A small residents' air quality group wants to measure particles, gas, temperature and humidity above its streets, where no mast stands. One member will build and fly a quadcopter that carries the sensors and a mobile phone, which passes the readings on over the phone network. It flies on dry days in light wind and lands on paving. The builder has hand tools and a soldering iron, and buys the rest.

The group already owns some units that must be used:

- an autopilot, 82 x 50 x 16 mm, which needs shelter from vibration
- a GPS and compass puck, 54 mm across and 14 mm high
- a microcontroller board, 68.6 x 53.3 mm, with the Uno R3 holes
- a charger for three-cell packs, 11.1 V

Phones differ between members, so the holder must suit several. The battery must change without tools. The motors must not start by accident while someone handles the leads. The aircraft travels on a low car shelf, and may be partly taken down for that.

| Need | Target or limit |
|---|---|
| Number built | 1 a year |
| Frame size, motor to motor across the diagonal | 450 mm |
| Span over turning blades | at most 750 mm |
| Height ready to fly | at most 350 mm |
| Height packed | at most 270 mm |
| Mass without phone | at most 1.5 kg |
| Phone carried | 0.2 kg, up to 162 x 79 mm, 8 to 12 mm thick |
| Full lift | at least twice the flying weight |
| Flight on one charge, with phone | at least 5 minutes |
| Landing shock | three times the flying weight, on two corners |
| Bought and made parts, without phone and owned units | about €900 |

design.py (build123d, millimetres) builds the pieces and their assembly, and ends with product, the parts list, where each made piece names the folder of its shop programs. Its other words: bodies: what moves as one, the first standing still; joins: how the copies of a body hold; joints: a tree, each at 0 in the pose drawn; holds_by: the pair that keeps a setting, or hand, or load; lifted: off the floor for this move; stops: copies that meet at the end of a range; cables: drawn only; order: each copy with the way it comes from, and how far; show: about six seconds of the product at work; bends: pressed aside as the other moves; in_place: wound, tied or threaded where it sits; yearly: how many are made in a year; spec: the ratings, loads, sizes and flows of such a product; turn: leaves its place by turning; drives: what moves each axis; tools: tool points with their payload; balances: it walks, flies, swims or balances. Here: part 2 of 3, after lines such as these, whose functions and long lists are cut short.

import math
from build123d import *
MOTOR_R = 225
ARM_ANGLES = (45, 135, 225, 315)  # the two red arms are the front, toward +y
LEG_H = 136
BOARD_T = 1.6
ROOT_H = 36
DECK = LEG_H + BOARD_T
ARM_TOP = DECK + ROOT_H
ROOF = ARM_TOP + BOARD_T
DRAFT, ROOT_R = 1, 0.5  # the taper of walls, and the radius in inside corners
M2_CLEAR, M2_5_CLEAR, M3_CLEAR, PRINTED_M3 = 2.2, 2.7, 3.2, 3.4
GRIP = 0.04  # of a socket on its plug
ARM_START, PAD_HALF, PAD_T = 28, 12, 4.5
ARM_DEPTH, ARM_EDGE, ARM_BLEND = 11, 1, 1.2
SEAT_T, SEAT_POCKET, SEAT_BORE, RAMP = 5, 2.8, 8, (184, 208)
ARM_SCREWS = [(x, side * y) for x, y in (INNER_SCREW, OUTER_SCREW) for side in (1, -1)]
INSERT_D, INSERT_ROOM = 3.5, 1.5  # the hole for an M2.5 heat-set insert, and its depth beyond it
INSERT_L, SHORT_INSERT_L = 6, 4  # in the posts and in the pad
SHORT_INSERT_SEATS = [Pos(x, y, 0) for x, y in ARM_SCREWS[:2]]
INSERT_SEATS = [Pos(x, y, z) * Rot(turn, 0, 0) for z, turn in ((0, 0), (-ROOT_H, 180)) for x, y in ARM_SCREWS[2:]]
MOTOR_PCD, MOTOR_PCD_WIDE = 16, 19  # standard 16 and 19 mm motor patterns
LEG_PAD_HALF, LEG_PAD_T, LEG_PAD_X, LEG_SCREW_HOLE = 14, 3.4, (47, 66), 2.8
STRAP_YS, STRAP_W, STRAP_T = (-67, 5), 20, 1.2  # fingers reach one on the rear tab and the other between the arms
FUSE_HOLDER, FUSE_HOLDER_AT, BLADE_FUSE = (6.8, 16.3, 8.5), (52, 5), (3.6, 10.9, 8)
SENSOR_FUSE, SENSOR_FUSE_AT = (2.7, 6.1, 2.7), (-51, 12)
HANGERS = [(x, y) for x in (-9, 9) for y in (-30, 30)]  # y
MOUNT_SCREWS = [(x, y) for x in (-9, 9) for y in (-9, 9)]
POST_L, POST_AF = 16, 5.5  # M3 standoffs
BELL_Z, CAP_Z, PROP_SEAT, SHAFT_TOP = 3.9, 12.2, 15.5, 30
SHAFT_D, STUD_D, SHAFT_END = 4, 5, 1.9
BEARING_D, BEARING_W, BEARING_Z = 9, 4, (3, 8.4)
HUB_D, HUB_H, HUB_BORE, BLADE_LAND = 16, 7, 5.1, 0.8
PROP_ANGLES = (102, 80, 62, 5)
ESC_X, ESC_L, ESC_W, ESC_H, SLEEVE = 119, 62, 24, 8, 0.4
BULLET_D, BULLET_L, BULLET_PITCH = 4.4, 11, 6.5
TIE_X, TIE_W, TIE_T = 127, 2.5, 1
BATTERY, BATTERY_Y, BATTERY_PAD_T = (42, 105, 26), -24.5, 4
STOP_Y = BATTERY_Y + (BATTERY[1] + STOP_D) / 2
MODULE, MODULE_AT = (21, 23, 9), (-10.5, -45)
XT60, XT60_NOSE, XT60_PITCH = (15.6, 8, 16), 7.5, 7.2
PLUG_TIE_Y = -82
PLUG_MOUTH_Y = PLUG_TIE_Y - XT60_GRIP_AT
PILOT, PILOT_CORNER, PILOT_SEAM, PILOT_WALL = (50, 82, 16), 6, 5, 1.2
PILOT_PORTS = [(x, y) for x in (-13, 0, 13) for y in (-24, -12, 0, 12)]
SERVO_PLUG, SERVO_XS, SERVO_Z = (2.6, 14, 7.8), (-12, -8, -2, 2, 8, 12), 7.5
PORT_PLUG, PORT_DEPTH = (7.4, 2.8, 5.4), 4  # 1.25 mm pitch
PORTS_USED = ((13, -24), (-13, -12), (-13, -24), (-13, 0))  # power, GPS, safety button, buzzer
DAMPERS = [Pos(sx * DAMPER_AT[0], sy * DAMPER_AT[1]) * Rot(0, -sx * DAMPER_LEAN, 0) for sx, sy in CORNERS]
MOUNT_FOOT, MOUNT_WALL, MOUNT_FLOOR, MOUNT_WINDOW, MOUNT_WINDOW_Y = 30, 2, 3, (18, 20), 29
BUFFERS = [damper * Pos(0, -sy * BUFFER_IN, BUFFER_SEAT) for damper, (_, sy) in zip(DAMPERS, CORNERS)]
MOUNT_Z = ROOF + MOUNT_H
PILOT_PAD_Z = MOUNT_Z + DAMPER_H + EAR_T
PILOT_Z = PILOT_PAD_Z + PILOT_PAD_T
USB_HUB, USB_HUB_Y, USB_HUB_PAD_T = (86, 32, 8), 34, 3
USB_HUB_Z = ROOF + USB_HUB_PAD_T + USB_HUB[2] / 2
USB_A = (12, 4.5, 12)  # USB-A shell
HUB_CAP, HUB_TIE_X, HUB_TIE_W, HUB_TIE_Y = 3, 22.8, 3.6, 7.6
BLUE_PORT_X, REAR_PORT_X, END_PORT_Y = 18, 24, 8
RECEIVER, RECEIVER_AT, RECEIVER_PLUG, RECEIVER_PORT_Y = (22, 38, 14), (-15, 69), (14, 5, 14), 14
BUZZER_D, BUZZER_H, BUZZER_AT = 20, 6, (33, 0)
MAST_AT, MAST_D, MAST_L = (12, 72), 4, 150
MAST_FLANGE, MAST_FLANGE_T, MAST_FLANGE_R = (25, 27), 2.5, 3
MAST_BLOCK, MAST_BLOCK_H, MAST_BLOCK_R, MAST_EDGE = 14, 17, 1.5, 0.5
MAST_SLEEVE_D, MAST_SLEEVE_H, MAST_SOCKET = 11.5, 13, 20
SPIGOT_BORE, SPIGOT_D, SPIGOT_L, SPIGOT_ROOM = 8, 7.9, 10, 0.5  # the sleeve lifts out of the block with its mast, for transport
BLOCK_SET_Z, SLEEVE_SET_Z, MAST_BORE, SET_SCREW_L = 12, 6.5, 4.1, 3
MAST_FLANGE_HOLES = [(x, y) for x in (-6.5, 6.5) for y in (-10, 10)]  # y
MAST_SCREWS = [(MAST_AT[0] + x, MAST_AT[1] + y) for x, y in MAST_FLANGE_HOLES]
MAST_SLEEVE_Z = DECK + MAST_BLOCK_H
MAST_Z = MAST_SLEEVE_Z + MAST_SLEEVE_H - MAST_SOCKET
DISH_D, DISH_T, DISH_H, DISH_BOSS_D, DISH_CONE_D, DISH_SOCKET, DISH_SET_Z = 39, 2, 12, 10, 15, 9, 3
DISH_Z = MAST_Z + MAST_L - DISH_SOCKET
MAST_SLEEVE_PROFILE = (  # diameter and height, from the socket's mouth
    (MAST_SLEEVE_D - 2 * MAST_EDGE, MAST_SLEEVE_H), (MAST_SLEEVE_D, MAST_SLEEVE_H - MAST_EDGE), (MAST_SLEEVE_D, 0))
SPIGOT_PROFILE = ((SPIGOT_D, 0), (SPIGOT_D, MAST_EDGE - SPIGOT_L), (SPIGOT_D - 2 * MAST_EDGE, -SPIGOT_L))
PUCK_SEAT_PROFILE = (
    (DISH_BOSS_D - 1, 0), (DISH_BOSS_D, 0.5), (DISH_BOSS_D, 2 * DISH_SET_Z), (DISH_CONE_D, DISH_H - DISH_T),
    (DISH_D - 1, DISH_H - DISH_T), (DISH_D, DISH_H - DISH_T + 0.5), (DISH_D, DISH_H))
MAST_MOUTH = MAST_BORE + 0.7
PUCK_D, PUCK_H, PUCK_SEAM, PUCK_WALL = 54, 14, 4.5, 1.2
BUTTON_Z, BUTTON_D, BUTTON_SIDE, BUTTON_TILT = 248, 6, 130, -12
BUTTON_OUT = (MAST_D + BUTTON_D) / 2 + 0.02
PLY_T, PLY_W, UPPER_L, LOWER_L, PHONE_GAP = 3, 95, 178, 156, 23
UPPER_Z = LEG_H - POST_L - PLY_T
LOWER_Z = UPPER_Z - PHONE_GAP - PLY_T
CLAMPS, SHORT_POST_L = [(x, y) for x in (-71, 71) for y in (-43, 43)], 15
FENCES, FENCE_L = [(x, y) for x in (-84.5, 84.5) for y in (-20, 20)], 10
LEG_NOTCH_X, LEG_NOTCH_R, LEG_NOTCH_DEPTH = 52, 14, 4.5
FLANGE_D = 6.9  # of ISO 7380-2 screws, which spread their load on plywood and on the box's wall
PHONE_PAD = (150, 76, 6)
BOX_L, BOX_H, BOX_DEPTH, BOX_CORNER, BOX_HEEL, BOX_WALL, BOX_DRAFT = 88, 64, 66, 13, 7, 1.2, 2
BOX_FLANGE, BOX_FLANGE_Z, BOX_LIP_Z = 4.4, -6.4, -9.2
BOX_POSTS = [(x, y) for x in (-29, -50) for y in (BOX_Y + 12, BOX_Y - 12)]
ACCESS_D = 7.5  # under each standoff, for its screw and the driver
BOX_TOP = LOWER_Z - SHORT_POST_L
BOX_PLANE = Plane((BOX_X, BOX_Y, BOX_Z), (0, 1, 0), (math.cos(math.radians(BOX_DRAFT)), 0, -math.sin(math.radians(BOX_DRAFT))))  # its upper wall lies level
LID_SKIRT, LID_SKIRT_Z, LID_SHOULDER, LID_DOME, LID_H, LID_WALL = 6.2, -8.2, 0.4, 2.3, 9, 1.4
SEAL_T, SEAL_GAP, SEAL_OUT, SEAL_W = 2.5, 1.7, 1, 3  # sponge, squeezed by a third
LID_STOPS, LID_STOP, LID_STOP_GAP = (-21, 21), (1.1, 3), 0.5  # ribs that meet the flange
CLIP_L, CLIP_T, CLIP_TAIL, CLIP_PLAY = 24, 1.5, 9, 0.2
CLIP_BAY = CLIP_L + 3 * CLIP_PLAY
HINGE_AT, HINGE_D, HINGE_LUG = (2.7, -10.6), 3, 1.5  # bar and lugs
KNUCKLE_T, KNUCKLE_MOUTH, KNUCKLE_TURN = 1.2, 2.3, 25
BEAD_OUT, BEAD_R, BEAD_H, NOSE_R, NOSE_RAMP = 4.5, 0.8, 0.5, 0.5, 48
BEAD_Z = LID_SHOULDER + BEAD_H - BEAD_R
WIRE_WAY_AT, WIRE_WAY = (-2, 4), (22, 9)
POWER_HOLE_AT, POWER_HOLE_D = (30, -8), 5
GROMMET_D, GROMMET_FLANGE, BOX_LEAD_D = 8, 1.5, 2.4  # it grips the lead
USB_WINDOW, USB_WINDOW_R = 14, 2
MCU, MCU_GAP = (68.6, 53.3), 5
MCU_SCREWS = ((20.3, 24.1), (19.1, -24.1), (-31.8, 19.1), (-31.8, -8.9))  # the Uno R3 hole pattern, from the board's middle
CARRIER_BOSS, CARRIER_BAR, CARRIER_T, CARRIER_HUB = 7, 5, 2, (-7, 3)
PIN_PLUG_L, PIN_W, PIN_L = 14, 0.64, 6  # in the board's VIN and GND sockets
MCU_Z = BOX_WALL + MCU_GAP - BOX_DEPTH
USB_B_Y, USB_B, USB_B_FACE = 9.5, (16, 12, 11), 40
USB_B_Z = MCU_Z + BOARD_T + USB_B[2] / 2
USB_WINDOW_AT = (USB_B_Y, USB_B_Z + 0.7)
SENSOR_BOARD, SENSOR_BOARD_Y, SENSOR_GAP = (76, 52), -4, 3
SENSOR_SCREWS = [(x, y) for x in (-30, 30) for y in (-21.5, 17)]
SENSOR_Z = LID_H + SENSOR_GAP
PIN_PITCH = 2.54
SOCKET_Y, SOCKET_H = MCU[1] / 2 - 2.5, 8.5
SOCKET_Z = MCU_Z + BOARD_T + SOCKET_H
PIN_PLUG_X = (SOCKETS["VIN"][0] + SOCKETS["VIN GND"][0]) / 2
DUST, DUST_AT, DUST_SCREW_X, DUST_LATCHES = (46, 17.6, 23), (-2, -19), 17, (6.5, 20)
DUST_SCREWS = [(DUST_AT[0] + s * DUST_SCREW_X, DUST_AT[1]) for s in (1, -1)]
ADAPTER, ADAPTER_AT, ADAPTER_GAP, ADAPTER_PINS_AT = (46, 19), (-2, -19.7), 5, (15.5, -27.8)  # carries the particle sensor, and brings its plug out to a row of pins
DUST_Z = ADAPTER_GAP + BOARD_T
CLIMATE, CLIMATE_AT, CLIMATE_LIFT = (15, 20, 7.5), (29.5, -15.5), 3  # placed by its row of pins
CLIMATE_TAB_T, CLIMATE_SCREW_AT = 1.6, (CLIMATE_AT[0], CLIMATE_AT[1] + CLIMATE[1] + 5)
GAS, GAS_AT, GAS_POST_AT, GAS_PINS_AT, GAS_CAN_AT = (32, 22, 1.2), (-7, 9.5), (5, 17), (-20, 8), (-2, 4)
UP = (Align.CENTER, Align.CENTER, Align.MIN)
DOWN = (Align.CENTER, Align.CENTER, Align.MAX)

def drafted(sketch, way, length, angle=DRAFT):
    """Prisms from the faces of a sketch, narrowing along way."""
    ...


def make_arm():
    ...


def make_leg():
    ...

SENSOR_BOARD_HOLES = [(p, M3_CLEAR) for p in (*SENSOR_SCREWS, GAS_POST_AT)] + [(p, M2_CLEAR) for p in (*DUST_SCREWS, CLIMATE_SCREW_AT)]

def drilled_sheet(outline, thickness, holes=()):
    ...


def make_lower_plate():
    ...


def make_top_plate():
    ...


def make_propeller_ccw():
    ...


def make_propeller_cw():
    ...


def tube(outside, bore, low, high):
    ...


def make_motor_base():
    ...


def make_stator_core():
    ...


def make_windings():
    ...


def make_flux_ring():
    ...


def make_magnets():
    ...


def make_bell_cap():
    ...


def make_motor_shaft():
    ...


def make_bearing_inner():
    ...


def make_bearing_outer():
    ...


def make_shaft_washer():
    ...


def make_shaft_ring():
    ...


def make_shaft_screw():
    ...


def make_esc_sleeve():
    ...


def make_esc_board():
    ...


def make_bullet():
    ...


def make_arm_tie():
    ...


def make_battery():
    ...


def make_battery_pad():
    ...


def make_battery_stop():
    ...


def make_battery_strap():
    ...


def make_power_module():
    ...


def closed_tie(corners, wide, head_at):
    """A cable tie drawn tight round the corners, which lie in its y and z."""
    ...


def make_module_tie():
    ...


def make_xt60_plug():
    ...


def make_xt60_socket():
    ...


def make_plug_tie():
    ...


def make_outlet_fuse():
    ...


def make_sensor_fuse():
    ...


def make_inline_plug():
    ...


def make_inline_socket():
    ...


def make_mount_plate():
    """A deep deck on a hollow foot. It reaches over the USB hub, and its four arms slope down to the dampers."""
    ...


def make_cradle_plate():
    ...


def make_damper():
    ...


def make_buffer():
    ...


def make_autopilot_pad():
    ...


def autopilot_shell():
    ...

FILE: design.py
def make_autopilot_tray():
    with BuildPart() as tray:
        add(autopilot_shell())
        split(bisect_by=Plane.XY.offset(PILOT_SEAM), keep=Keep.BOTTOM)
        with Locations((0, 0, PILOT_WALL)):
            with GridLocations(PILOT[0] - 10, PILOT[1] - 12, 2, 2):
                Cylinder(2.2, 1.2, align=UP)  # carry the board
    return tray.part


def make_autopilot_cover():
    with BuildPart() as cover:
        add(autopilot_shell())
        split(bisect_by=Plane.XY.offset(PILOT_SEAM), keep=Keep.TOP)
    return cover.part


def make_autopilot_board():
    wide, long, high = PILOT
    low = PILOT_WALL + 1.2
    with BuildPart() as board:
        with BuildSketch(Plane.XY.offset(low)):
            RectangleRounded(wide - 4, long - 4, 5)
        extrude(amount=BOARD_T)
        with Locations((0, 0, low + BOARD_T)):
            with Locations(*PILOT_PORTS):
                Box(9, 4, high - low - BOARD_T - 0.4, align=UP)  # sockets for GPS, power, button and buzzer
            with Locations((0, 23)):
                Box(14, 14, 1.4, align=UP)  # processor
            with Locations((-14, 21), (14, 21), (-14, -33), (14, -33)):
                Box(4, 4, 1.2, align=UP)  # gyroscopes, accelerometers, compass, barometer
            with Locations((0, -33)):
                Box(13, 11, 7.2, align=UP)  # card holder on its riser
            with Locations((wide / 2 - 4, -20)):
                Box(5, 8, 3, align=UP)
        with Locations(*[(x, y, high - 0.4) for x, y in PILOT_PORTS]):
            Box(PORT_PLUG[0] - GRIP, PORT_PLUG[1], PORT_DEPTH, align=DOWN, mode=Mode.SUBTRACT)
            with Locations((0, PORT_PLUG[1] / 2)):
                Box(2, 0.8, PORT_DEPTH, align=DOWN, mode=Mode.SUBTRACT)  # keyway
        with Locations((0, long / 2 - 4, SERVO_Z)):
            Box(35, 8, 10)
        with Locations((wide / 2 - 4, -20, PILOT_SEAM + 0.4)):
            Box(5, 6.9, 1.8 - GRIP, mode=Mode.SUBTRACT)
        with Locations(*[(x, long / 2 + 1, SERVO_Z) for x in SERVO_XS]):
            Box(SERVO_PLUG[0] - GRIP, *SERVO_PLUG[1:], mode=Mode.SUBTRACT)
    return board.part


def make_servo_plug():
    with BuildPart() as plug:
        Box(*SERVO_PLUG)
    return plug.part


def make_port_plug():
    with BuildPart() as plug:
        Box(*PORT_PLUG, align=UP)
        with Locations((0, PORT_PLUG[1] / 2)):
            Box(1.8, 0.7, PORT_PLUG[2], align=UP)  # key
    return plug.part


def make_receiver():
    with BuildPart() as receiver:
        Box(*RECEIVER, align=UP)
        fillet(receiver.edges().filter_by(Axis.Z), 1.5)
        chamfer(receiver.faces().sort_by(Axis.Z)[-1].edges(), 0.8)
        with Locations((0, RECEIVER_PORT_Y, RECEIVER[2])):
            Box(RECEIVER_PLUG[0] - GRIP, *RECEIVER_PLUG[1:], mode=Mode.SUBTRACT)
    return receiver.part


def make_receiver_plug():
    with BuildPart() as plug:
        Box(*RECEIVER_PLUG)
    return plug.part


def make_buzzer():
    with BuildPart() as buzzer:
        Cylinder(BUZZER_D / 2, BUZZER_H, align=UP)
        fillet(buzzer.edges().sort_by(Axis.Z)[-1], 1)
        with Locations((0, 0, BUZZER_H)):
            Hole(1.5, 3)
    return buzzer.part


# ---------------------------------------------------------------- USB hub and plugs (a plug points to +z from its grip's face)

def make_usb_hub():
    long, wide, high = USB_HUB
    with BuildPart() as hub:
        Box(*USB_HUB)
        fillet(hub.edges().filter_by(Axis.X), 2)
        with BuildSketch(*[Plane.YZ.offset(s * (long / 2 - HUB_CAP)) for s in (1, -1)]):
            Rectangle(wide + 1, high + 1)
            RectangleRounded(wide - 0.6, high - 0.6, 1.7, mode=Mode.SUBTRACT)
        extrude(amount=0.2, both=True, mode=Mode.SUBTRACT)  # seams of the end caps
        with Locations(*[(x, -wide / 2, 0) for x in (0, BLUE_PORT_X)], (REAR_PORT_X, wide / 2, 0)):
            Box(USB_A[0], 2 * USB_A[2], USB_A[1] - GRIP, mode=Mode.SUBTRACT)
        with Locations(*[(long / 2, s * END_PORT_Y, 0) for s in (1, -1)]):
            Box(2 * USB_A[2], USB_A[0], USB_A[1] - GRIP, mode=Mode.SUBTRACT)
        with Locations(Plane((-long / 2, 0, 0), z_dir=(-1, 0, 0))):
            Cone(3.4, 2.6, 9, align=UP)  # strain relief of the phone's lead
    return hub.part


def make_hub_tie():
    """Round the hub and the root of the arm under it, through a slot of the top plate; z = 0 is the plate's top."""
    rear, front = USB_HUB_Y - USB_HUB[1] / 2, USB_HUB_Y + USB_HUB[1] / 2
    top, low = USB_HUB_PAD_T + USB_HUB[2], -BOARD_T - PAD_T
    corners = ((rear, top), (HUB_TIE_Y, 0), (HUB_TIE_Y, -BOARD_T), (rear - 2, low), (front, low), (front + 0.6, -BOARD_T), (front + 0.6, 0), (front, top))
    return closed_tie(corners, HUB_TIE_W, (front + 2.4, 1.5))


def make_usb_hub_pad():
    with BuildSketch() as pad:
        RectangleRounded(26, 26, 3)
    return drilled_sheet(pad.sketch, USB_HUB_PAD_T)


def usb_plug(shell, grip, cable):
    """A moulded plug: shell and grip as width, height and length."""
    with BuildPart() as plug:
        Box(*grip, align=DOWN)
        fillet(plug.edges().filter_by(Axis.Z), grip[1] / 4)
        chamfer(plug.faces().sort_by(Axis.Z)[0].edges(), 0.7)
        Box(*shell, align=UP)
        if cable:
            with Locations((0, 0, -grip[2])):
                Cone(cable / 2 + 0.2, min(cable / 2 + 1, grip[1] / 2 - 0.7), 5, align=DOWN)
    return plug.part


def make_blue_plug_a():
    return usb_plug(USB_A, (16, 8.4, 20), 5)


def make_blue_plug_b():
    return usb_plug((8, 7.3, 9), (11.5, 11.5, 19), 5)  # USB-B


def make_white_plug_a():
    return usb_plug(USB_A, (15, 6, 14), 3)


def make_white_plug_micro():
    return usb_plug((6.9, 1.8, 4.5), (10, 5.8, 11), 3)  # USB micro-B


def make_white_plug_c():
    return usb_plug((8.3, 2.5, 6.7), (11, 6, 15), 3)  # USB-C


def make_phone_plug():
    return usb_plug((8.3, 2.5, 6.7), (10.5, 6, 19), 3.5)  # USB-C


def make_memory_stick():
    return usb_plug(USB_A, (15, 8.6, 24), 0)


# ---------------------------------------------------------------- mast and GPS

def make_mast_foot():
    with BuildPart() as foot:
        with BuildSketch():
            RectangleRounded(*MAST_FLANGE, MAST_FLANGE_R)
        extrude(amount=MAST_FLANGE_T)
        with BuildSketch():
            RectangleRounded(MAST_BLOCK, MAST_BLOCK, MAST_BLOCK_R)
        extrude(amount=MAST_BLOCK_H)
        chamfer(foot.faces().sort_by(Axis.Z)[-1].edges(), MAST_EDGE)
        with Locations((0, 0, MAST_BLOCK_H)):
            CounterSinkHole(SPIGOT_BORE / 2, SPIGOT_BORE / 2 + MAST_EDGE, SPIGOT_L + SPIGOT_ROOM, 90)
        with Locations(*[(x, y, MAST_FLANGE_T) for x, y in MAST_FLANGE_HOLES]):
            Hole(M2_5_CLEAR / 2, MAST_FLANGE_T)
        with Locations(Plane((0, 0, BLOCK_SET_Z), z_dir=(1, 0, 0))):
            Cylinder(1.5, MAST_BLOCK, align=UP, mode=Mode.SUBTRACT)  # M3 set screw
    return foot.part


def make_mast_sleeve():
    with BuildPart() as sleeve:  # z = 0 is its shoulder
        with BuildSketch(Plane.XZ):
            Polygon((0, MAST_SLEEVE_H), *[(d / 2, z) for d, z in MAST_SLEEVE_PROFILE + SPIGOT_PROFILE], (0, -SPIGOT_L), align=None)
        revolve(axis=Axis.Z)
        with Locations((0, 0, MAST_SLEEVE_H)):
            CounterSinkHole(MAST_BORE / 2, MAST_MOUTH / 2, MAST_SOCKET, 90)
        with Locations(Plane((0, 0, SLEEVE_SET_Z), z_dir=(1, 0, 0))):
            Cylinder(1.5, MAST_SLEEVE_D, align=UP, mode=Mode.SUBTRACT)  # M3 set screw
    return sleeve.part


def make_mast():
    with BuildPart() as mast:
        Cylinder(MAST_D / 2, MAST_L, align=UP)
        chamfer(mast.edges().filter_by(GeomType.CIRCLE), 0.3)
    return mast.part


def make_puck_seat():
    with BuildPart() as seat:
        with BuildSketch(Plane.XZ):
            Polygon((0, 0), *[(d / 2, z) for d, z in PUCK_SEAT_PROFILE], (0, DISH_H), align=None)
        revolve(axis=Axis.Z)
        with Locations(Plane.XY.reverse()):
            CounterSinkHole(MAST_BORE / 2, MAST_MOUTH / 2, DISH_SOCKET, 90)
        with Locations(Plane((0, 0, DISH_SET_Z), z_dir=(1, 0, 0))):
            Cylinder(1.5, DISH_BOSS_D, align=UP, mode=Mode.SUBTRACT)  # M3 set screw
    return seat.part


def puck_body(inset=0):
    r, top = PUCK_D / 2 - inset, PUCK_H - inset
    with BuildPart() as body:
        with BuildSketch(Plane.XZ):
            with BuildLine():
                Polyline((0, top), (0, inset), (r - PUCK_SEAM + inset, inset))
                RadiusArc((r - PUCK_SEAM + inset, inset), (r, PUCK_SEAM), inset - PUCK_SEAM)
                Spline((r, PUCK_SEAM), (r - 6, top - 3), (0, top), tangents=((0, 1), (-1, 0)), tangent_scalars=(0.9, 1))
            make_face()
        revolve(axis=Axis.Z)
    return body.part


def puck_shell(keep):
    with BuildPart() as shell:
        add(puck_body())
        add(puck_body(PUCK_WALL), mode=Mode.SUBTRACT)
        with Locations(Plane((5, PUCK_D / 2 - 6, 3), z_dir=(0.2, 0.3, -1))):
            Cylinder(2.1, 8, align=UP, mode=Mode.SUBTRACT)  # way out for the cable
        split(bisect_by=Plane.XY.offset(PUCK_SEAM + 0.5), keep=keep)
    return shell.part


def make_puck_base():
    return puck_shell(Keep.BOTTOM)


def make_puck_cap():
    return puck_shell(Keep.TOP)


def make_puck_board():
    with BuildPart() as board:
        with Locations((0, 0, PUCK_WALL)):
            Box(16, 12, 2.6, align=UP)  # receiver module and compass
        with Locations((0, 0, PUCK_WALL + 2.6)):
            Cylinder(PUCK_D / 2 - 3, 1.2, align=UP)
        with Locations((0, 0, PUCK_WALL + 3.8)):
            Box(25, 25, 4, align=UP)  # ceramic patch antenna
    return board.part


def make_safety_button():
    with BuildPart() as button:
        with BuildSketch(Plane.XZ):
            r = BUTTON_D / 2
            Polygon((0, -17), (1.3, -17), (1.7, -10), (r - 0.6, -9), (r, -2), (r, 7), (r + 0.3, 9), (r + 0.3, 11), (r + 0.5, 11.5), (r + 0.5, 13), (2, 13), (2, 14.5), (0, 14.5), align=None)
        revolve(axis=Axis.Z)
    return button.part


def make_mast_tie():
    apart = BUTTON_OUT
    with BuildPart() as tie:
        with BuildSketch():
            for more, mode in ((TIE_T, Mode.ADD), (0, Mode.SUBTRACT)):
                small, large = MAST_D / 2 + more, BUTTON_D / 2 + 0.1 + more
                lean = math.asin((large - small) / apart)
                with BuildLine():
                    ends = [(x - r * math.sin(lean), r * math.cos(lean)) for x, r in ((0, small), (apart, large))]
                    for s in (1, -1):
                        Line(*[(x, s * y) for x, y in ends])
                    for (x, y), far in zip(ends, (-small, apart + large)):
                        ThreePointArc((x, y), (far, 0), (x, -y))
                make_face(mode=mode)
        extrude(amount=TIE_W / 2, both=True)
        with Locations((apart, BUTTON_D / 2 + 2.3, 0)):
            Box(4.6, 3.6, 4.2)  # ratchet head
    return tie.part


# ---------------------------------------------------------------- phone holder

def phone_plate(long, holes, notches=()):
    with BuildSketch() as plate:
        Rectangle(long, PLY_W)
        for at in notches:
            with Locations(at):
                Circle(LEG_NOTCH_R, mode=Mode.SUBTRACT)
        fillet([v for v in plate.vertices() if abs(v.Y) > PLY_W / 2 - 0.01], 2)
    return drilled_sheet(plate.sketch, PLY_T, [(p, M3_CLEAR) for p in holes])


def make_upper_phone_plate():
    out = PLY_W / 2 + LEG_NOTCH_R - LEG_NOTCH_DEPTH
    return phone_plate(UPPER_L, [*HANGERS, *CLAMPS, *FENCES], [(x, y) for x in (-LEG_NOTCH_X, LEG_NOTCH_X) for y in (-out, out)])


def make_lower_phone_plate():
    return phone_plate(LOWER_L, [*CLAMPS, *BOX_POSTS])


def phone_pad(heads):
    """Foam with room for screw heads, which opens to the edge where they lie near it."""
    long, wide, thick = PHONE_PAD
    room = FLANGE_D + 1.1
    with BuildSketch() as pad:
        RectangleRounded(long, wide, 2)
        for x, y in heads:
            with Locations((x, y)):
                Circle(room / 2, mode=Mode.SUBTRACT)
            if abs(y) > (wide - room) / 2 - thick:
                with Locations((x, y + math.copysign(room, y))):
                    Rectangle(room, 2 * room, mode=Mode.SUBTRACT)
    return drilled_sheet(pad.sketch, thick)


def make_upper_phone_pad():
    return phone_pad(HANGERS)


def make_lower_phone_pad():
    return phone_pad(BOX_POSTS)


# ---------------------------------------------------------------- sensor box (bought)

def box_outline(out, z):
    """The outline of the box's mouth, grown by out, at height z."""
    with BuildSketch(Plane.XY.offset(z)) as outline:
        RectangleRounded(BOX_L + 2 * out, BOX_H + 2 * out, BOX_CORNER + out)
    return outline.sketch


def box_step(out, start, end, angle=BOX_DRAFT, blend=0):
    """A drafted step of that outline from height start to end, with its far edge blended."""
    with BuildPart() as step:
        add(drafted(box_outline(out, start), (0, 0, math.copysign(1, end - start)), abs(end - start), angle))
        if blend:
            fillet(step.faces().sort_by(Axis.Z)[-1 if end > start else 0].edges(), blend)
    return step.part


def ledge(piece, z):
    """The flat ring of a box part at height z."""
    return piece.faces().filter_by(Plane.XY).sort_by(lambda face: abs(face.center().Z - z))[0]


def container_room():
    return box_step(-BOX_WALL, 0, BOX_WALL - BOX_DEPTH, blend=BOX_HEEL - BOX_WALL)


def clip_bays(inner, outer, start, end):
    """The room of both clips, from inner to outer beyond the mouth; it narrows from height start to end."""
    with BuildSketch(Plane.XY.offset(start)) as bays:
        with PolarLocations(BOX_H / 2 + (inner + outer) / 2, 2, 90):
            Rectangle(outer - inner, CLIP_BAY)
    return drafted(bays.sketch, (0, 0, math.copysign(1, end - start)), abs(end - start), 0.5)


def hinge_bar():
    """A clip's bar between its two lugs, on the upper wall."""
    out, z = HINGE_AT
    with BuildPart() as hinge:
        for s in (1, -1):
            for height, thick, reach in ((BOX_FLANGE_Z, HINGE_LUG, BOX_FLANGE - 0.1), (z - HINGE_D / 2 - 1, HINGE_LUG - 0.3, BOX_FLANGE - 0.2)):
                with BuildSketch(Plane.XY.offset(height)):
                    with Locations((s * (CLIP_BAY + HINGE_LUG - 0.2) / 2, BOX_H / 2 + reach)):
                        Rectangle(thick, reach + BOX_WALL, align=(Align.CENTER, Align.MAX))
            loft()
        with Locations((0, BOX_H / 2 + out, z)):
            Cylinder(HINGE_D / 2, CLIP_BAY + HINGE_LUG, rotation=(0, 90, 0))
    return hinge.part


def container_shape():
    """The container as it is sold."""
    with BuildPart() as wall:
        add(box_step(0, 0, -BOX_DEPTH, blend=BOX_HEEL))
        split(bisect_by=Plane.XY.offset(BOX_FLANGE_Z), keep=Keep.BOTTOM)
        add(box_step(0.15, BOX_FLANGE_Z, 0, 1))
    with BuildPart() as box:
        add(box_step(BOX_FLANGE, BOX_LIP_Z, BOX_FLANGE_Z))  # flange with its turned-down lip
        add(box_step(BOX_FLANGE - BOX_WALL, BOX_LIP_Z, BOX_FLANGE_Z - BOX_WALL), mode=Mode.SUBTRACT)
        add(wall.part)
        add(container_room(), mode=Mode.SUBTRACT)
        fillet(ledge(box, BOX_FLANGE_Z - BOX_WALL).edges() + ledge(box, BOX_FLANGE_Z).inner_wires()[0].edges(), ROOT_R)
        add([bay - wall.part for bay in clip_bays(-BOX_WALL, LID_SKIRT, BOX_FLANGE_Z + 1, BOX_LIP_Z - 1)], mode=Mode.SUBTRACT)
        with PolarLocations(0, 2):
            add(hinge_bar())
    return box.part


BOX_POST_HOLES = [BOX_PLANE.to_local_coords(Vector(x, y, BOX_TOP)) for x, y in BOX_POSTS]
BOX_UP = Vector(0, 1, 0).rotate(Axis.X, -BOX_DRAFT)  # square to the upper wall
BOX_ACCESS_HOLES = [at - BOX_UP * 2 * at.Y for at in BOX_POST_HOLES]


def make_container():
    """The cable openings pass the seal by: the box keeps out the propellers' wash, not rain."""
    with BuildPart() as box:
        add(container_shape())
        with Locations((0, 0, -BOX_DEPTH)):
            for places, d in ((MCU_SCREWS, M3_CLEAR), ([POWER_HOLE_AT], POWER_HOLE_D)):
                with Locations(*places):
                    Cylinder(d / 2, MCU_GAP, align=UP, mode=Mode.SUBTRACT)
        with Locations(*[Plane(at, z_dir=BOX_UP) for at in BOX_POST_HOLES]):
            Hole(M3_CLEAR / 2, 2 * BOX_WALL)
        with Locations(*[Plane(at, z_dir=-BOX_UP) for at in BOX_ACCESS_HOLES]):
            Hole(ACCESS_D / 2, 2 * BOX_WALL)
        with BuildSketch(Plane.YZ.offset(BOX_L / 2 - 5)):
            with Locations(USB_WINDOW_AT):
                RectangleRounded(USB_WINDOW, USB_WINDOW, USB_WINDOW_R)
        extrude(amount=5, mode=Mode.SUBTRACT)
    return box.part


def lid_room():
    with BuildPart() as room:
        add(box_step(LID_SKIRT - LID_WALL, LID_SKIRT_Z, LID_SHOULDER - LID_WALL, 1))
        add(box_step(SEAL_OUT - 0.1, LID_SHOULDER - LID_WALL, SEAL_GAP, 1))  # the seal wedges in this seat
        add(box_step(SEAL_OUT - SEAL_W + 0.3, SEAL_GAP, LID_H - LID_WALL, 1, 4))
    return room.part


def lid_notches():
    """The skirt gives way to each clip."""
    return clip_bays(BEAD_OUT - 0.6, LID_SKIRT + 1, LID_SKIRT_Z, LID_SHOULDER - LID_WALL)


def make_lid():
    with BuildPart() as lid:
        add(box_step(LID_SKIRT, LID_SKIRT_Z, LID_SHOULDER, 1, 0.8))
        add(box_step(LID_DOME, 0, LID_H, 1, LID_H - 1))
        add(lid_room(), mode=Mode.SUBTRACT)
        fillet(ledge(lid, LID_SHOULDER).inner_wires()[0].edges() + ledge(lid, LID_SHOULDER - LID_WALL).outer_wire().edges() + ledge(lid, SEAL_GAP).outer_wire().edges(), ROOT_R)
        add(lid_notches() + clip_bays(BEAD_OUT + BEAD_R - 0.1, LID_SKIRT + 1, LID_SHOULDER + 1, LID_SHOULDER - LID_WALL), mode=Mode.SUBTRACT)
        with Locations(*[(0, s * (BOX_H / 2 + BEAD_OUT), BEAD_Z) for s in (1, -1)]):
            Cylinder(BEAD_R, CLIP_BAY + 1, rotation=(0, 90, 0))
        with BuildSketch(Plane.XY.offset(LID_SHOULDER - LID_WALL), mode=Mode.PRIVATE) as stops:
            with Locations(*[(x, s * (BOX_H / 2 + BOX_FLANGE - 0.9)) for x in LID_STOPS for s in (1, -1)]):
                Rectangle(*LID_STOP)
        add(drafted(stops.sketch, (0, 0, -1), LID_SHOULDER - LID_WALL - BOX_FLANGE_Z - LID_STOP_GAP))
        with BuildSketch(Plane.XY.offset(LID_H)):
            with Locations(WIRE_WAY_AT):
                RectangleRounded(*WIRE_WAY, 3)
            with Locations(*SENSOR_SCREWS):
                Circle(M3_CLEAR / 2)
        extrude(amount=-2 * LID_WALL, mode=Mode.SUBTRACT)
    return lid.part


def make_seal():
    with BuildPart() as seal:
        extrude(box_outline(SEAL_OUT, 0), amount=SEAL_T)
        extrude(box_outline(SEAL_OUT - SEAL_W, 0), amount=SEAL_T, mode=Mode.SUBTRACT)
    return seal.part


def clip_section():
    """x outward from the box's mouth, y as the box's z."""
    back, under = BEAD_OUT + BEAD_R + 0.1, LID_SHOULDER + BEAD_H + 0.1
    out, top, knuckle = back + CLIP_T, under + CLIP_T, (HINGE_D + CLIP_PLAY) / 2 + KNUCKLE_T
    nose_z = LID_SHOULDER + NOSE_R
    nose = BEAD_OUT - math.sqrt((BEAD_R + NOSE_R) ** 2 - (nose_z - BEAD_Z) ** 2)  # on the shoulder and against the bead
    tip, toe = LID_DOME + 0.15, Vector(nose, nose_z) + Vector(0, -NOSE_R).rotate(Axis.Z, -NOSE_RAMP)
    ramp = ((tip, toe.Y + (toe.X - tip) * math.tan(math.radians(NOSE_RAMP))), (toe.X, toe.Y))  # leads it onto the bead
    (x, z), jaw = HINGE_AT, KNUCKLE_MOUTH / 2
    with BuildSketch() as section:
        Polygon((x, z - knuckle), (out, z - knuckle), (out, top), (out - 1.2, CLIP_TAIL), (out - 2.6, CLIP_TAIL), (back, top), (tip, top), *ramp, (nose, under), (back, under), (back, z + knuckle), (x, z + knuckle), align=None)
        fillet(section.vertices().filter_by_position(Axis.X, back - 0.01, back + 0.01), ROOT_R)
        fillet(section.vertices().filter_by_position(Axis.X, out - 0.1, out + 0.1), 3.5)
        with Locations((nose, nose_z)):
            Circle(NOSE_R)
        with Locations(Location(HINGE_AT, KNUCKLE_TURN)):
            Circle(knuckle)
            Circle(knuckle - KNUCKLE_T, mode=Mode.SUBTRACT)
            Polygon((-jaw, 0), (jaw, 0), (jaw, HINGE_D / 2), (jaw + 1, knuckle + 1), (-jaw - 1, knuckle + 1), (-jaw, HINGE_D / 2), align=None, mode=Mode.SUBTRACT)  # mouth and lead-in
        fillet(section.vertices().sort_by(Axis.X)[0], 0.4)
    return section.sketch


def make_clip():
    top = LID_SHOULDER + BEAD_H + CLIP_T
    with BuildPart() as clip:  # drawn along z
        with BuildSketch(mode=Mode.PRIVATE) as rib:  # follows the lid's dome
            Polygon((LID_DOME + 0.6, top - 0.3), (BEAD_OUT + 1.6, top - 0.3), (BEAD_OUT + 0.5, CLIP_TAIL - 0.6), (LID_DOME - 1.2, CLIP_TAIL - 0.6), (LID_DOME - 1.2, CLIP_TAIL - 3), align=None)
        for s in (1, -1):
            add(drafted(clip_section(), (0, 0, s), CLIP_L / 2, 0.5))
            add(drafted(rib.sketch, (0, 0, s), CLIP_T / 2))
    return clip.part


def make_microcontroller():
    with BuildPart() as board:
        with BuildSketch():
            RectangleRounded(*MCU, 2)
            with Locations(*MCU_SCREWS):
                Circle(M3_CLEAR / 2, mode=Mode.SUBTRACT)
        extrude(amount=BOARD_T)
        with Locations((0, 0, BOARD_T)):
            with Locations((-10, -SOCKET_Y), (-10, SOCKET_Y)):
                Box(17 * PIN_PITCH, PIN_PITCH, SOCKET_H, align=UP)  # socket strips
            with Locations((PIN_PLUG_X, -SOCKET_Y, SOCKET_H)):
                with GridLocations(PIN_PITCH, 1, 2, 1):
                    Box(PIN_W, PIN_W - GRIP, PIN_L, align=DOWN, mode=Mode.SUBTRACT)
            with Locations((-7, -9)):
                Box(35, 9, 7, align=UP)  # processor in its socket
            with Locations((MCU[0] / 2 - 5.5, -19)):
                Box(13, 9, 11, align=UP)  # supply jack
            with Locations((14, 3)):
                Box(11, 4.5, 3.5, align=UP)  # crystal
            with Locations((USB_B_FACE - USB_B[0] / 2, USB_B_Y)):
                Box(*USB_B, align=UP)
        with Locations((USB_B_FACE, USB_B_Y, BOARD_T + USB_B[2] / 2)):
            Box(18, 8, 7.3 - GRIP, mode=Mode.SUBTRACT)
    return board.part


def make_board_carrier():
    """Four bosses under the microcontroller, in the box's axes; two of them follow its heel."""
    floor = MCU_Z - MCU_GAP
    with BuildPart() as carrier:
        with BuildSketch(Plane.XY.offset(floor)):
            for at in MCU_SCREWS:
                SlotCenterPoint((Vector(at) + Vector(CARRIER_HUB)) / 2, at, CARRIER_BAR)
        extrude(amount=CARRIER_T)
        with Locations(*[(x, y, floor) for x, y in MCU_SCREWS]):
            Cylinder(CARRIER_BOSS / 2, MCU_GAP, align=UP)
            Cylinder(PRINTED_M3 / 2, MCU_GAP, align=UP, mode=Mode.SUBTRACT)
        add(container_room(), mode=Mode.INTERSECT)
    return carrier.part


def make_pin_plug():
    with BuildPart() as plug:  # angled: it lies clear of the box's screws, and the wall keeps it from going in the wrong way round
        with Locations((0, (PIN_PLUG_L - PIN_PITCH) / 2)):
            Box(2 * PIN_PITCH, PIN_PLUG_L, PIN_PITCH, align=UP)
        with GridLocations(PIN_PITCH, 1, 2, 1):
            Box(PIN_W, PIN_W, PIN_L, align=DOWN)
    return plug.part


def make_grommet():
    with BuildPart() as grommet:  # as it sits in the box's base, whose outside is z = 0
        with Locations((0, 0, -GROMMET_FLANGE / 2), (0, 0, BOX_WALL + GROMMET_FLANGE / 2)):
            Cylinder(GROMMET_D / 2, GROMMET_FLANGE)
        fillet(grommet.edges().filter_by(GeomType.CIRCLE), 0.4 * GROMMET_FLANGE)
        Cylinder(POWER_HOLE_D / 2, BOX_WALL, align=UP)
        Hole(BOX_LEAD_D / 2)
    return grommet.part


def sensor_board_outline():
    with BuildSketch() as board:
        with Locations((0, SENSOR_BOARD_Y)):
            RectangleRounded(*SENSOR_BOARD, 2)
    return board.sketch


def make_sensor_board():
    return drilled_sheet(sensor_board_outline(), BOARD_T, SENSOR_BOARD_HOLES)


def make_dust_case():
    long, wide, high = DUST
    with BuildPart() as case:
        Box(long, wide, high - 1, align=UP)
        Box(long + 1, 0.4, high, align=UP, mode=Mode.SUBTRACT)  # seam of the two halves
        Box(long - 0.4, wide - 0.4, high - 1, align=UP)
        with Locations((0, 0, 0.6)):
            Box(long - 1.2, wide - 1.2, high, align=UP, mode=Mode.SUBTRACT)
        with Locations(*[Plane((s * long / 2, y, z), z_dir=(s, 0, 0)) for s in (1, -1) for y in (-2.2, 2.2) for z in DUST_LATCHES]):
            Hole(0.7, 1)  # latch holes
        with GridLocations(2 * DUST_SCREW_X, 1, 2, 1):
            Cylinder(M2_CLEAR / 2, 1, align=UP, mode=Mode.SUBTRACT)
    return case.part


def make_dust_chamber():
    long, wide, high = DUST
    with BuildPart() as chamber:
        with Locations((0, 0, 0.6)):
            Box(long - 1.2, wide - 1.2, high - 1, align=UP)
        with Locations((0, 0, high)):
            Box(long, wide, 1, align=DOWN)
            with Locations((-11, 0)):
                Cylinder(7, high - 8, align=DOWN, mode=Mode.SUBTRACT)  # fan outlet
            with Locations((14, 0)):
                Box(8, 4, high - 8, align=DOWN, mode=Mode.SUBTRACT)  # inlet
        with Locations((2, 0, 8)):
            Box(30, 4, 5, align=UP, mode=Mode.SUBTRACT)  # passage across the laser's beam
        with Locations((-11, 0, high - 2)):
            Cylinder(3, 3, align=DOWN)
            with PolarLocations(4.5, 3):
                Box(6, 1, 1, align=DOWN)  # the fan's hub on its struts
        with GridLocations(2 * DUST_SCREW_X, 1, 2, 1):
            Cylinder(1, 6, align=UP, mode=Mode.SUBTRACT)
    return chamber.part


def make_adapter_board():
    with BuildPart() as adapter:  # z = 0 is the top of the sensor board
        with BuildSketch(Plane.XY.offset(ADAPTER_GAP)):
            with Locations(ADAPTER_AT):
                RectangleRounded(*ADAPTER, 1)
            with Locations(*DUST_SCREWS):
                Circle(M2_CLEAR / 2, mode=Mode.SUBTRACT)
        extrude(amount=BOARD_T)
        with Locations((ADAPTER_AT[0] + ADAPTER[0] / 2 - 2, DUST_AT[1] + 0.5, ADAPTER_GAP)):
            Box(3.4, 15, ADAPTER_GAP - 0.6, align=DOWN)  # socket for the sensor's plug
    return adapter.part


def make_adapter_header():
    with BuildPart() as header:
        with Locations(ADAPTER_PINS_AT):
            Box(4 * PIN_PITCH, PIN_PITCH, ADAPTER_GAP, align=UP)
    return header.part


def make_climate_sensor():
    wide, long, high = CLIMATE
    with BuildPart() as sensor:  # lying on its back above its four pins
        with Locations((0, 2.5 + long / 2, CLIMATE_LIFT)):
            Box(wide, long, high, align=UP)
            with Locations((0, 2.5)):
                Box(wide, long + 5, CLIMATE_TAB_T, align=UP)  # tab
            with Locations((0, long / 2 + 2.5)):
                Cylinder(1.4, CLIMATE_TAB_T, align=UP, mode=Mode.SUBTRACT)
            with Locations((0, 1, high)):
                with GridLocations(4.2, 2.4, 4, 5):
                    Box(3, 1.1, 4.4, mode=Mode.SUBTRACT)  # grille
        with GridLocations(PIN_PITCH, 1, 4, 1):
            Box(0.5, 0.5, CLIMATE_LIFT + 1.5, align=UP)
            with Locations((0, 1.5, CLIMATE_LIFT + 1)):
                Box(0.5, 3, 0.5, align=UP)
    return sensor.part


def make_gas_module():
    with BuildPart() as module:  # z = 0 is the top of the sensor board
        with Locations((*GAS_AT, FENCE_L)):
            Box(*GAS, align=UP)
        with Locations((*GAS_POST_AT, FENCE_L + GAS[2])):
            Hole(M3_CLEAR / 2)
        with Locations(GAS_PINS_AT):
            Box(PIN_PITCH, 4 * PIN_PITCH, FENCE_L, align=UP)  # header
        with Locations((-4, 15, FENCE_L + GAS[2])):
            Box(7, 7, 4.8, align=UP)  # trimmer
    return module.part


def make_gas_can():
    with BuildPart() as can:
        Cylinder(4, 7, align=UP)
        fillet(can.edges().sort_by(Axis.Z)[-1], 0.8)
        with Locations((0, 0, 7)):
            Hole(2.5, 0.6)  # gauze window
    return can.part

# ---------------------------------------------------------------- standard parts

def screw(d, length, head_d, head_h, key, dome):
    with BuildPart() as part:
        Cylinder(head_d / 2, head_h, align=UP)
        top = part.edges().sort_by(Axis.Z)[-1]
        fillet(top, head_h * 0.85) if dome else chamfer(top, 0.2)
        Cylinder(d / 2, length, align=DOWN)
        chamfer(part.edges().sort_by(Axis.Z)[0], 0.12 * d)
        with BuildSketch(Plane.XY.offset(head_h)):
            RegularPolygon(key / 2, 6, major_radius=False)
        extrude(amount=-0.55 * head_h, mode=Mode.SUBTRACT)
    return part.part


def make_cap_screw(d, length):
    return screw(d, length, *{2: (3.8, 2, 1.5), 2.5: (4.5, 2.5, 2), 3: (5.5, 3, 2.5)}[d], dome=False)  # ISO 4762


def make_button_screw(length):
    return screw(3, length, 5.7, 1.65, 2, dome=True)  # ISO 7380, M3


def make_flange_screw(length):
    with BuildPart() as part:  # ISO 7380-2, M3
        add(screw(3, length, 5.2, 1.65, 2, dome=True))
        add(tube(FLANGE_D, 3, 0, 0.6))
    return part.part


def make_set_screw(length):
    with BuildPart() as part:  # ISO 4026, M3
        Cylinder(1.5, length, align=DOWN)
        chamfer(part.edges().sort_by(Axis.Z)[0], 0.36)
        with BuildSketch():
            RegularPolygon(0.75, 6, major_radius=False)
        extrude(amount=-1.5, mode=Mode.SUBTRACT)
    return part.part


def hexagon(flats, high, bore):
    with BuildPart() as part:
        Cylinder(0.59 * flats, high, align=UP)
        chamfer(part.edges().filter_by(GeomType.CIRCLE), 0.08 * flats)
        with BuildSketch():
            RegularPolygon(flats / 2, 6, major_radius=False)
        extrude(amount=high, mode=Mode.INTERSECT)
        Cylinder(bore / 2, high, align=UP, mode=Mode.SUBTRACT)
    return part.part


def make_nut(d):
    return hexagon(*{2: (4, 1.6), 2.5: (5, 2), 3: (5.5, 2.4)}[d], d)  # ISO 4032


def make_lock_nut(d):
    flats, body, high = {3: (5.5, 2.4, 4), 5: (8, 4.7, 6.2)}[d]
    with BuildPart() as nut:  # ISO 7040
        add(hexagon(flats, body, d))
        add(tube(0.94 * flats, d, body, high))
        chamfer(nut.edges().group_by(Axis.Z)[-1].sort_by(SortBy.RADIUS)[-1], 0.07 * flats)
    return nut.part


def make_standoff(length):
    return hexagon(POST_AF, length, 3)


def make_insert(length):
    return tube(INSERT_D, 2.5, -length, 0)


def make_spacer(d, length):
    return tube(2 * d, {2: M2_CLEAR, 3: M3_CLEAR}[d], 0, length)


# ---------------------------------------------------------------- places

FLIP, ABOUT = Rot(180, 0, 0), Rot(0, 0, 180)
ARMS = [Rot(0, 0, angle) * Pos(0, 0, ARM_TOP) for angle in ARM_ANGLES]
MOTORS = [arm * Pos(MOTOR_R, 0, 0) for arm in ARMS]
PROPS = [motor * Pos(0, 0, PROP_SEAT) * Rot(0, 0, blade - angle) for motor, blade, angle in zip(MOTORS, PROP_ANGLES, ARM_ANGLES)]
ESCS = [arm * Pos(ESC_X, 0, -ARM_DEPTH) for arm in ARMS]
MOTOR_SCREWS = [Rot(0, 0, angle) * Pos(MOTOR_PCD / 2, 0, -SEAT_T) * FLIP for angle in ARM_ANGLES]
BOX = BOX_PLANE.location
SENSORS = BOX * Pos(0, 0, SENSOR_Z + BOARD_T)
CLIPS = [BOX * Rot(0, 0, turn) * Plane((0, BOX_H / 2, 0), (0, 1, 0), (1, 0, 0)).location for turn in (0, 180)]
BATTERY_Z = DECK + BATTERY_PAD_T
BATTERY_PLUG = Plane((0, PLUG_MOUTH_Y, LEG_H - XT60[1] / 2), (1, 0, 0), (0, 1, 0)).location  # its mouth stands out behind the rear tab
MAIN_PLUG = Plane((-21, 2.5, 127.5), (1, 0, 0), (0, 1, 0)).location * Rot(0, 0, 30)
SPARE_PLUG = Pos(89.5, -55, 71.5) * FLIP * Rot(0, 4, 0) * ABOUT
INLINE_PLUG = Plane((-67, 58, 97), (1, 0, 0), (0, -0.3, 1)).location
PHONE_PLUG = Plane((134, 12, 82), (-0.84, 0, -0.54), (0.54, 0, -0.84)).location
LOOSE_PLUG = Plane((-56, 28, 200), (-1, 0, 2.5), (-2.5, 1.5, -1)).location
SET_SCREWS = ((SPIGOT_D, DECK + BLOCK_SET_Z), (MAST_D, MAST_SLEEVE_Z + SLEEVE_SET_Z), (MAST_D, DISH_Z + DISH_SET_Z))  # the diameter that each bears on, and its height
MAST_TIE = Pos(*MAST_AT, BUTTON_Z) * Rot(0, 0, BUTTON_SIDE)
BUTTON = MAST_TIE * Pos(BUTTON_OUT, 0, 0) * Rot(BUTTON_TILT, 0, 0)
PUCK = Pos(*MAST_AT, DISH_Z + DISH_H) * ABOUT
PILOT_AT = Pos(0, 0, PILOT_Z) * ABOUT
HUB_AT = Pos(0, USB_HUB_Y, USB_HUB_Z) * ABOUT
BLUE_PORT = HUB_AT * Plane((BLUE_PORT_X, -USB_HUB[1] / 2, 0), (1, 0, 0), (0, 1, 0)).location
REAR_PORT = HUB_AT * Plane((REAR_PORT_X, USB_HUB[1] / 2, 0), (1, 0, 0), (0, -1, 0)).location
END_PORTS = [HUB_AT * Plane((USB_HUB[0] / 2, s * END_PORT_Y, 0), (0, 1, 0), (-1, 0, 0)).location for s in (-1, 1)]

if __name__ == "__main__":
    arm, leg, damper, buffer, clip = make_arm(), make_leg(), make_damper(), make_buffer(), make_clip()
    insert, short_insert = make_insert(INSERT_L), make_insert(SHORT_INSERT_L)
    ccw, cw, lock_nut, tie, bullet = make_propeller_ccw(), make_propeller_cw(), make_lock_nut(STUD_D), make_arm_tie(), make_bullet()
    base, core, windings, flux_ring, magnets = make_motor_base(), make_stator_core(), make_windings(), make_flux_ring(), make_magnets()
    cap, shaft, inner, outer = make_bell_cap(), make_motor_shaft(), make_bearing_inner(), make_bearing_outer()
    washer, o_ring, shaft_screw, sleeve, esc = make_shaft_washer(), make_shaft_ring(), make_shaft_screw(), make_esc_sleeve(), make_esc_board()
    top_screw, leg_screw, mast_screw, motor_screw = make_cap_screw(2.5, 6), make_cap_screw(2.5, 10), make_cap_screw(2.5, 12), make_cap_screw(3, 8)
    short, middle, long, dust_screw = make_button_screw(6), make_button_screw(8), make_button_screw(20), make_cap_screw(2, 12)
    deck_screw, flange_screw, clamp_screw, floor_screw, small_lock_nut = make_button_screw(12), make_flange_screw(8), make_flange_screw(18), make_flange_screw(6), make_lock_nut(3)
    strap, set_screw, xt60_socket = make_battery_strap(), make_set_screw(SET_SCREW_L), make_xt60_socket()
    board_spacer, adapter_spacer = make_spacer(3, SENSOR_GAP), make_spacer(2, ADAPTER_GAP)
    post, fence, short_post, nut, small_nut = make_standoff(POST_L), make_standoff(FENCE_L), make_standoff(SHORT_POST_L), make_nut(3), make_nut(2.5)
    servo_plug, port_plug, xt60, white_plug = make_servo_plug(), make_port_plug(), make_xt60_plug(), make_white_plug_a()
    assembly = Compound(children=[
        Pos(0, 0, LEG_H) * make_lower_plate(),  # Lower plate-1
        Pos(0, 0, ARM_TOP) * make_top_plate(),  # Top plate-1
        *[place * arm for place in ARMS[:2]],  # Red arm
        *[place * arm for place in ARMS[2:]],  # Black arm
        *[Rot(0, 0, angle) * leg for angle in ARM_ANGLES],  # Leg
        *[place * seat * insert for place in ARMS for seat in INSERT_SEATS],  # Insert
        *[place * seat * short_insert for place in ARMS for seat in SHORT_INSERT_SEATS],  # Short insert
        *[place * Pos(x, y, BOARD_T) * top_screw for place in ARMS for x, y in ARM_SCREWS],  # Top screw
        *[place * Pos(x, y, -ROOT_H - BOARD_T - LEG_PAD_T) * FLIP * leg_screw for place in ARMS for x, y in ARM_SCREWS[2:]],  # Leg screw
        *[place * base for place in MOTORS],  # Motor base
        *[place * core for place in MOTORS],  # Stator core
        *[place * windings for place in MOTORS],  # Stator windings
        *[place * Pos(0, 0, z) * outer for place in MOTORS for z in BEARING_Z],  # Bearing outer ring
        *[place * Pos(0, 0, z) * inner for place in MOTORS for z in BEARING_Z],  # Bearing inner ring
        *[place * shaft for place in MOTORS],  # Motor shaft
        *[place * cap for place in MOTORS],  # Bell cap
        *[place * flux_ring for place in MOTORS],  # Bell ring
        *[place * magnets for place in MOTORS],  # Rotor magnets
        *[place * washer for place in MOTORS],  # Shaft washer
        *[place * o_ring for place in MOTORS],  # Shaft O-ring
        *[place * shaft_screw for place in MOTORS],  # Shaft screw
        *[place * at * motor_screw for place in MOTORS for at in MOTOR_SCREWS],  # Motor screw
        *[place * ccw for place in PROPS[0::2]],  # Propeller CCW
        *[place * cw for place in PROPS[1::2]],  # Propeller CW
        *[place * Pos(0, 0, HUB_H) * lock_nut for place in PROPS],  # Propeller nut
        *[place * sleeve for place in ESCS],  # Speed controller sleeve
        *[place * esc for place in ESCS],  # Speed controller board
        *[place * Pos(ESC_L / 2, k * BULLET_PITCH, -ESC_H / 2) * bullet for place in ESCS for k in (-1, 0, 1)],  # Bullet plug
        *[place * Pos(TIE_X, 0, 0) * tie for place in ARMS],  # Arm tie
        Pos(0, BATTERY_Y, DECK) * make_battery_pad(),  # Battery pad-1
        Pos(0, BATTERY_Y, BATTERY_Z) * make_battery(),  # Battery-1
        *[Pos(0, y, LEG_H) * strap for y in STRAP_YS],  # Battery strap
        Pos(0, STOP_Y, DECK) * FLIP * make_battery_stop(),  # Battery stop-1
        Pos(*FUSE_HOLDER_AT, DECK) * make_outlet_fuse(),  # Outlet fuse-1
        Pos(*SENSOR_FUSE_AT, DECK) * make_sensor_fuse(),  # Sensor fuse-1
        Pos(0, PLUG_TIE_Y, LEG_H) * Rot(0, 0, -90) * make_plug_tie(),  # Plug tie-1
        Pos(*MODULE_AT, LEG_H) * Rot(0, 0, -90) * make_module_tie(),  # Module tie-1
        Pos(*MODULE_AT, LEG_H) * make_power_module(),  # Power module-1
        *[place * xt60_socket for place in (BATTERY_PLUG, MAIN_PLUG, SPARE_PLUG)],  # XT60 socket
        *[place * xt60 for place in (BATTERY_PLUG, MAIN_PLUG)],  # XT60 plug
        *[Pos(x, y, LEG_H - POST_L) * post for x, y in HANGERS],  # Hanger standoff
        *[Pos(x, y, LOWER_Z + PLY_T) * short_post for x, y in CLAMPS],  # Clamp standoff
        *[Pos(x, y, ROOF + MOUNT_FLOOR) * middle for x, y in MOUNT_SCREWS],  # Plate screw
        *[Pos(x, y, ARM_TOP) * FLIP * nut for x, y in MOUNT_SCREWS],  # Mount nut
        *[Pos(x, y, DECK) * middle for x, y in HANGERS],  # Plate screw
        Pos(0, 0, MOUNT_Z) * make_mount_plate(),  # Mount plate-1
        Pos(0, 0, MOUNT_Z) * make_cradle_plate(),  # Cradle plate-1
        *[Pos(0, 0, MOUNT_Z) * place * damper for place in DAMPERS],  # Damper
        *[Pos(0, 0, MOUNT_Z) * place * buffer for place in BUFFERS],  # Corner buffer
        Pos(0, 0, PILOT_PAD_Z) * make_autopilot_pad(),  # Autopilot pad-1
        PILOT_AT * make_autopilot_tray(),  # Autopilot tray-1
        PILOT_AT * make_autopilot_board(),  # Autopilot board-1
        PILOT_AT * make_autopilot_cover(),  # Autopilot cover-1
        *[PILOT_AT * Pos(x, PILOT[1] / 2 + 1, SERVO_Z) * servo_plug for x in SERVO_XS],  # Servo plug
        *[PILOT_AT * Pos(x, y, PILOT[2] - 0.4 - PORT_DEPTH) * port_plug for x, y in PORTS_USED],  # Port plug
        Pos(*RECEIVER_AT, DECK) * make_receiver(),  # Receiver-1
        Pos(*RECEIVER_AT, DECK) * Pos(0, RECEIVER_PORT_Y, RECEIVER[2]) * make_receiver_plug(),  # Receiver plug-1
        Pos(*BUZZER_AT, ROOF) * make_buzzer(),  # Buzzer-1
        Pos(0, USB_HUB_Y - 2, ROOF) * make_usb_hub_pad(),  # Hub pad-1
        HUB_AT * make_usb_hub(),  # USB hub-1
        Pos(HUB_TIE_X, 0, ROOF) * make_hub_tie(),  # Hub tie-1
        BLUE_PORT * make_blue_plug_a(),  # Blue plug A-1
        BOX * Plane((USB_B_FACE, USB_B_Y, USB_B_Z), (0, 1, 0), (-1, 0, 0)).location * make_blue_plug_b(),  # Blue plug B-1
        END_PORTS[0] * white_plug,  # White plug A-1
        REAR_PORT * white_plug,  # White plug A-2
        END_PORTS[1] * make_memory_stick(),  # Memory stick-1
        PILOT_AT * Plane((PILOT[0] / 2 - 1.5, -20, PILOT_SEAM + 0.4), (0, 1, 0), (-1, 0, 0)).location * make_white_plug_micro(),  # White plug micro-1
        LOOSE_PLUG * make_white_plug_c(),  # White plug C-1
        PHONE_PLUG * make_phone_plug(),  # Phone plug-1
        Pos(*MAST_AT, DECK) * make_mast_foot(),  # Mast foot-1
        Pos(*MAST_AT, MAST_SLEEVE_Z) * make_mast_sleeve(),  # Mast sleeve-1
        *[Pos(x, y, DECK + MAST_FLANGE_T) * mast_screw for x, y in MAST_SCREWS],  # Mast screw
        *[Pos(x, y, LEG_H) * FLIP * small_nut for x, y in MAST_SCREWS],  # Mast nut
        Pos(*MAST_AT, MAST_Z) * make_mast(),  # Mast-1
        Pos(*MAST_AT, DISH_Z) * make_puck_seat(),  # Puck seat-1
        *[Pos(MAST_AT[0] + d / 2 + SET_SCREW_L, MAST_AT[1], z) * Rot(0, 90, 0) * set_screw for d, z in SET_SCREWS],  # Set screw
        PUCK * make_puck_base(),  # GPS base-1
        PUCK * make_puck_board(),  # GPS board-1
        PUCK * make_puck_cap(),  # GPS cap-1
        BUTTON * make_safety_button(),  # Safety button-1
        MAST_TIE * make_mast_tie(),  # Mast tie-1
        Pos(0, 0, UPPER_Z) * make_upper_phone_plate(),  # Upper phone plate-1
        Pos(0, 0, LOWER_Z) * make_lower_phone_plate(),  # Lower phone plate-1
        Pos(0, 0, UPPER_Z - PHONE_PAD[2]) * make_upper_phone_pad(),  # Upper phone pad-1
        Pos(0, 0, LOWER_Z + PLY_T) * make_lower_phone_pad(),  # Lower phone pad-1
        *[Pos(x, y, UPPER_Z - FENCE_L) * fence for x, y in FENCES],  # Short standoff
        *[Pos(x, y, UPPER_Z + PLY_T) * deck_screw for x, y in FENCES],  # Deck screw
        *[Pos(x, y, UPPER_Z) * FLIP * flange_screw for x, y in HANGERS],  # Flange screw
        *[Pos(x, y, LOWER_Z) * FLIP * floor_screw for x, y in CLAMPS],  # Floor screw
        *[Pos(x, y, LOWER_Z + PLY_T) * flange_screw for x, y in BOX_POSTS],  # Flange screw
        *[Pos(x, y, BOX_TOP - BOX_WALL) * FLIP * flange_screw for x, y in BOX_POSTS],  # Flange screw
        *[Pos(x, y, UPPER_Z + PLY_T) * clamp_screw for x, y in CLAMPS],  # Clamp screw
        *[Pos(x, y, UPPER_Z) * FLIP * small_lock_nut for x, y in CLAMPS],  # Lock nut
        *[Pos(x, y, BOX_TOP) * short_post for x, y in BOX_POSTS],  # Box standoff
        BOX * make_container(),  # Container-1
        BOX * make_lid(),  # Lid-1
        BOX * Pos(0, 0, SEAL_GAP - SEAL_T) * make_seal(),  # Lid seal-1
        *[place * clip for place in CLIPS],  # Clip
        BOX * Pos(0, 0, MCU_Z) * make_microcontroller(),  # Microcontroller-1
        BOX * make_board_carrier(),  # Board carrier-1
        BOX * Pos(PIN_PLUG_X, -SOCKET_Y, SOCKET_Z) * make_pin_plug(),  # Pin plug-1
        BOX * Pos(*POWER_HOLE_AT, -BOX_DEPTH) * make_grommet(),  # Grommet-1
        INLINE_PLUG * FLIP * make_inline_plug(),  # Inline plug-1
        INLINE_PLUG * FLIP * make_inline_socket(),  # Inline socket-1
        *[BOX * Pos(x, y, MCU_Z + BOARD_T) * long for x, y in MCU_SCREWS],  # Long screw
        *[BOX * Pos(x, y, -BOX_DEPTH) * FLIP * nut for x, y in MCU_SCREWS],  # Nylon nut
        BOX * Pos(0, 0, SENSOR_Z) * make_sensor_board(),  # Sensor board-1
        *[BOX * Pos(x, y, LID_H) * board_spacer for x, y in SENSOR_SCREWS],  # Board spacer
        *[SENSORS * Pos(x, y, 0) * deck_screw for x, y in SENSOR_SCREWS],  # Deck screw
        *[BOX * Pos(x, y, LID_H - LID_WALL) * FLIP * small_lock_nut for x, y in SENSOR_SCREWS],  # Lock nut
        *[SENSORS * Pos(x, y, 0) * adapter_spacer for x, y in DUST_SCREWS],  # Adapter spacer
        SENSORS * make_adapter_board(),  # Adapter board-1
        SENSORS * make_adapter_header(),  # Adapter header-1
        SENSORS * Pos(*DUST_AT, DUST_Z) * make_dust_case(),  # Particle sensor case-1
        SENSORS * Pos(*DUST_AT, DUST_Z) * make_dust_chamber(),  # Particle sensor chamber-1
        *[SENSORS * Pos(x, y, -BOARD_T) * FLIP * dust_screw for x, y in DUST_SCREWS],  # Sensor screw
        SENSORS * Pos(*CLIMATE_AT, 0) * make_climate_sensor(),  # Humidity sensor-1
        SENSORS * Pos(*CLIMATE_SCREW_AT, 0) * make_spacer(2, CLIMATE_LIFT),  # Small spacer-1
        SENSORS * Pos(*CLIMATE_SCREW_AT, -BOARD_T) * FLIP * make_cap_screw(2, 8),  # Tab screw-1
        SENSORS * Pos(*CLIMATE_SCREW_AT, CLIMATE_LIFT + CLIMATE_TAB_T) * make_nut(2),  # Tab nut-1
        SENSORS * make_gas_module(),  # Gas sensor board-1
        SENSORS * Pos(*GAS_CAN_AT, FENCE_L + GAS[2]) * make_gas_can(),  # Gas sensor can-1
        SENSORS * Pos(*GAS_POST_AT, 0) * fence,  # Sensor standoff-1
        SENSORS * Pos(*GAS_POST_AT, -BOARD_T) * FLIP * short,  # Short screw-1
        SENSORS * Pos(*GAS_POST_AT, FENCE_L + GAS[2]) * short,  # Short screw-2
    ])


# ---------------------------------------------------------------- cables

WIRE_COLOURS = {
    "black": "#1c1c1e", "white": "#eeeae0", "red": "#e0342c", "dark red": "#a0202c", "pink": "#e06a70", "orange": "#f07820",
    "yellow": "#e8c02a", "green": "#23402c", "blue": "#4a6ad0", "brown": "#6b3a22"}
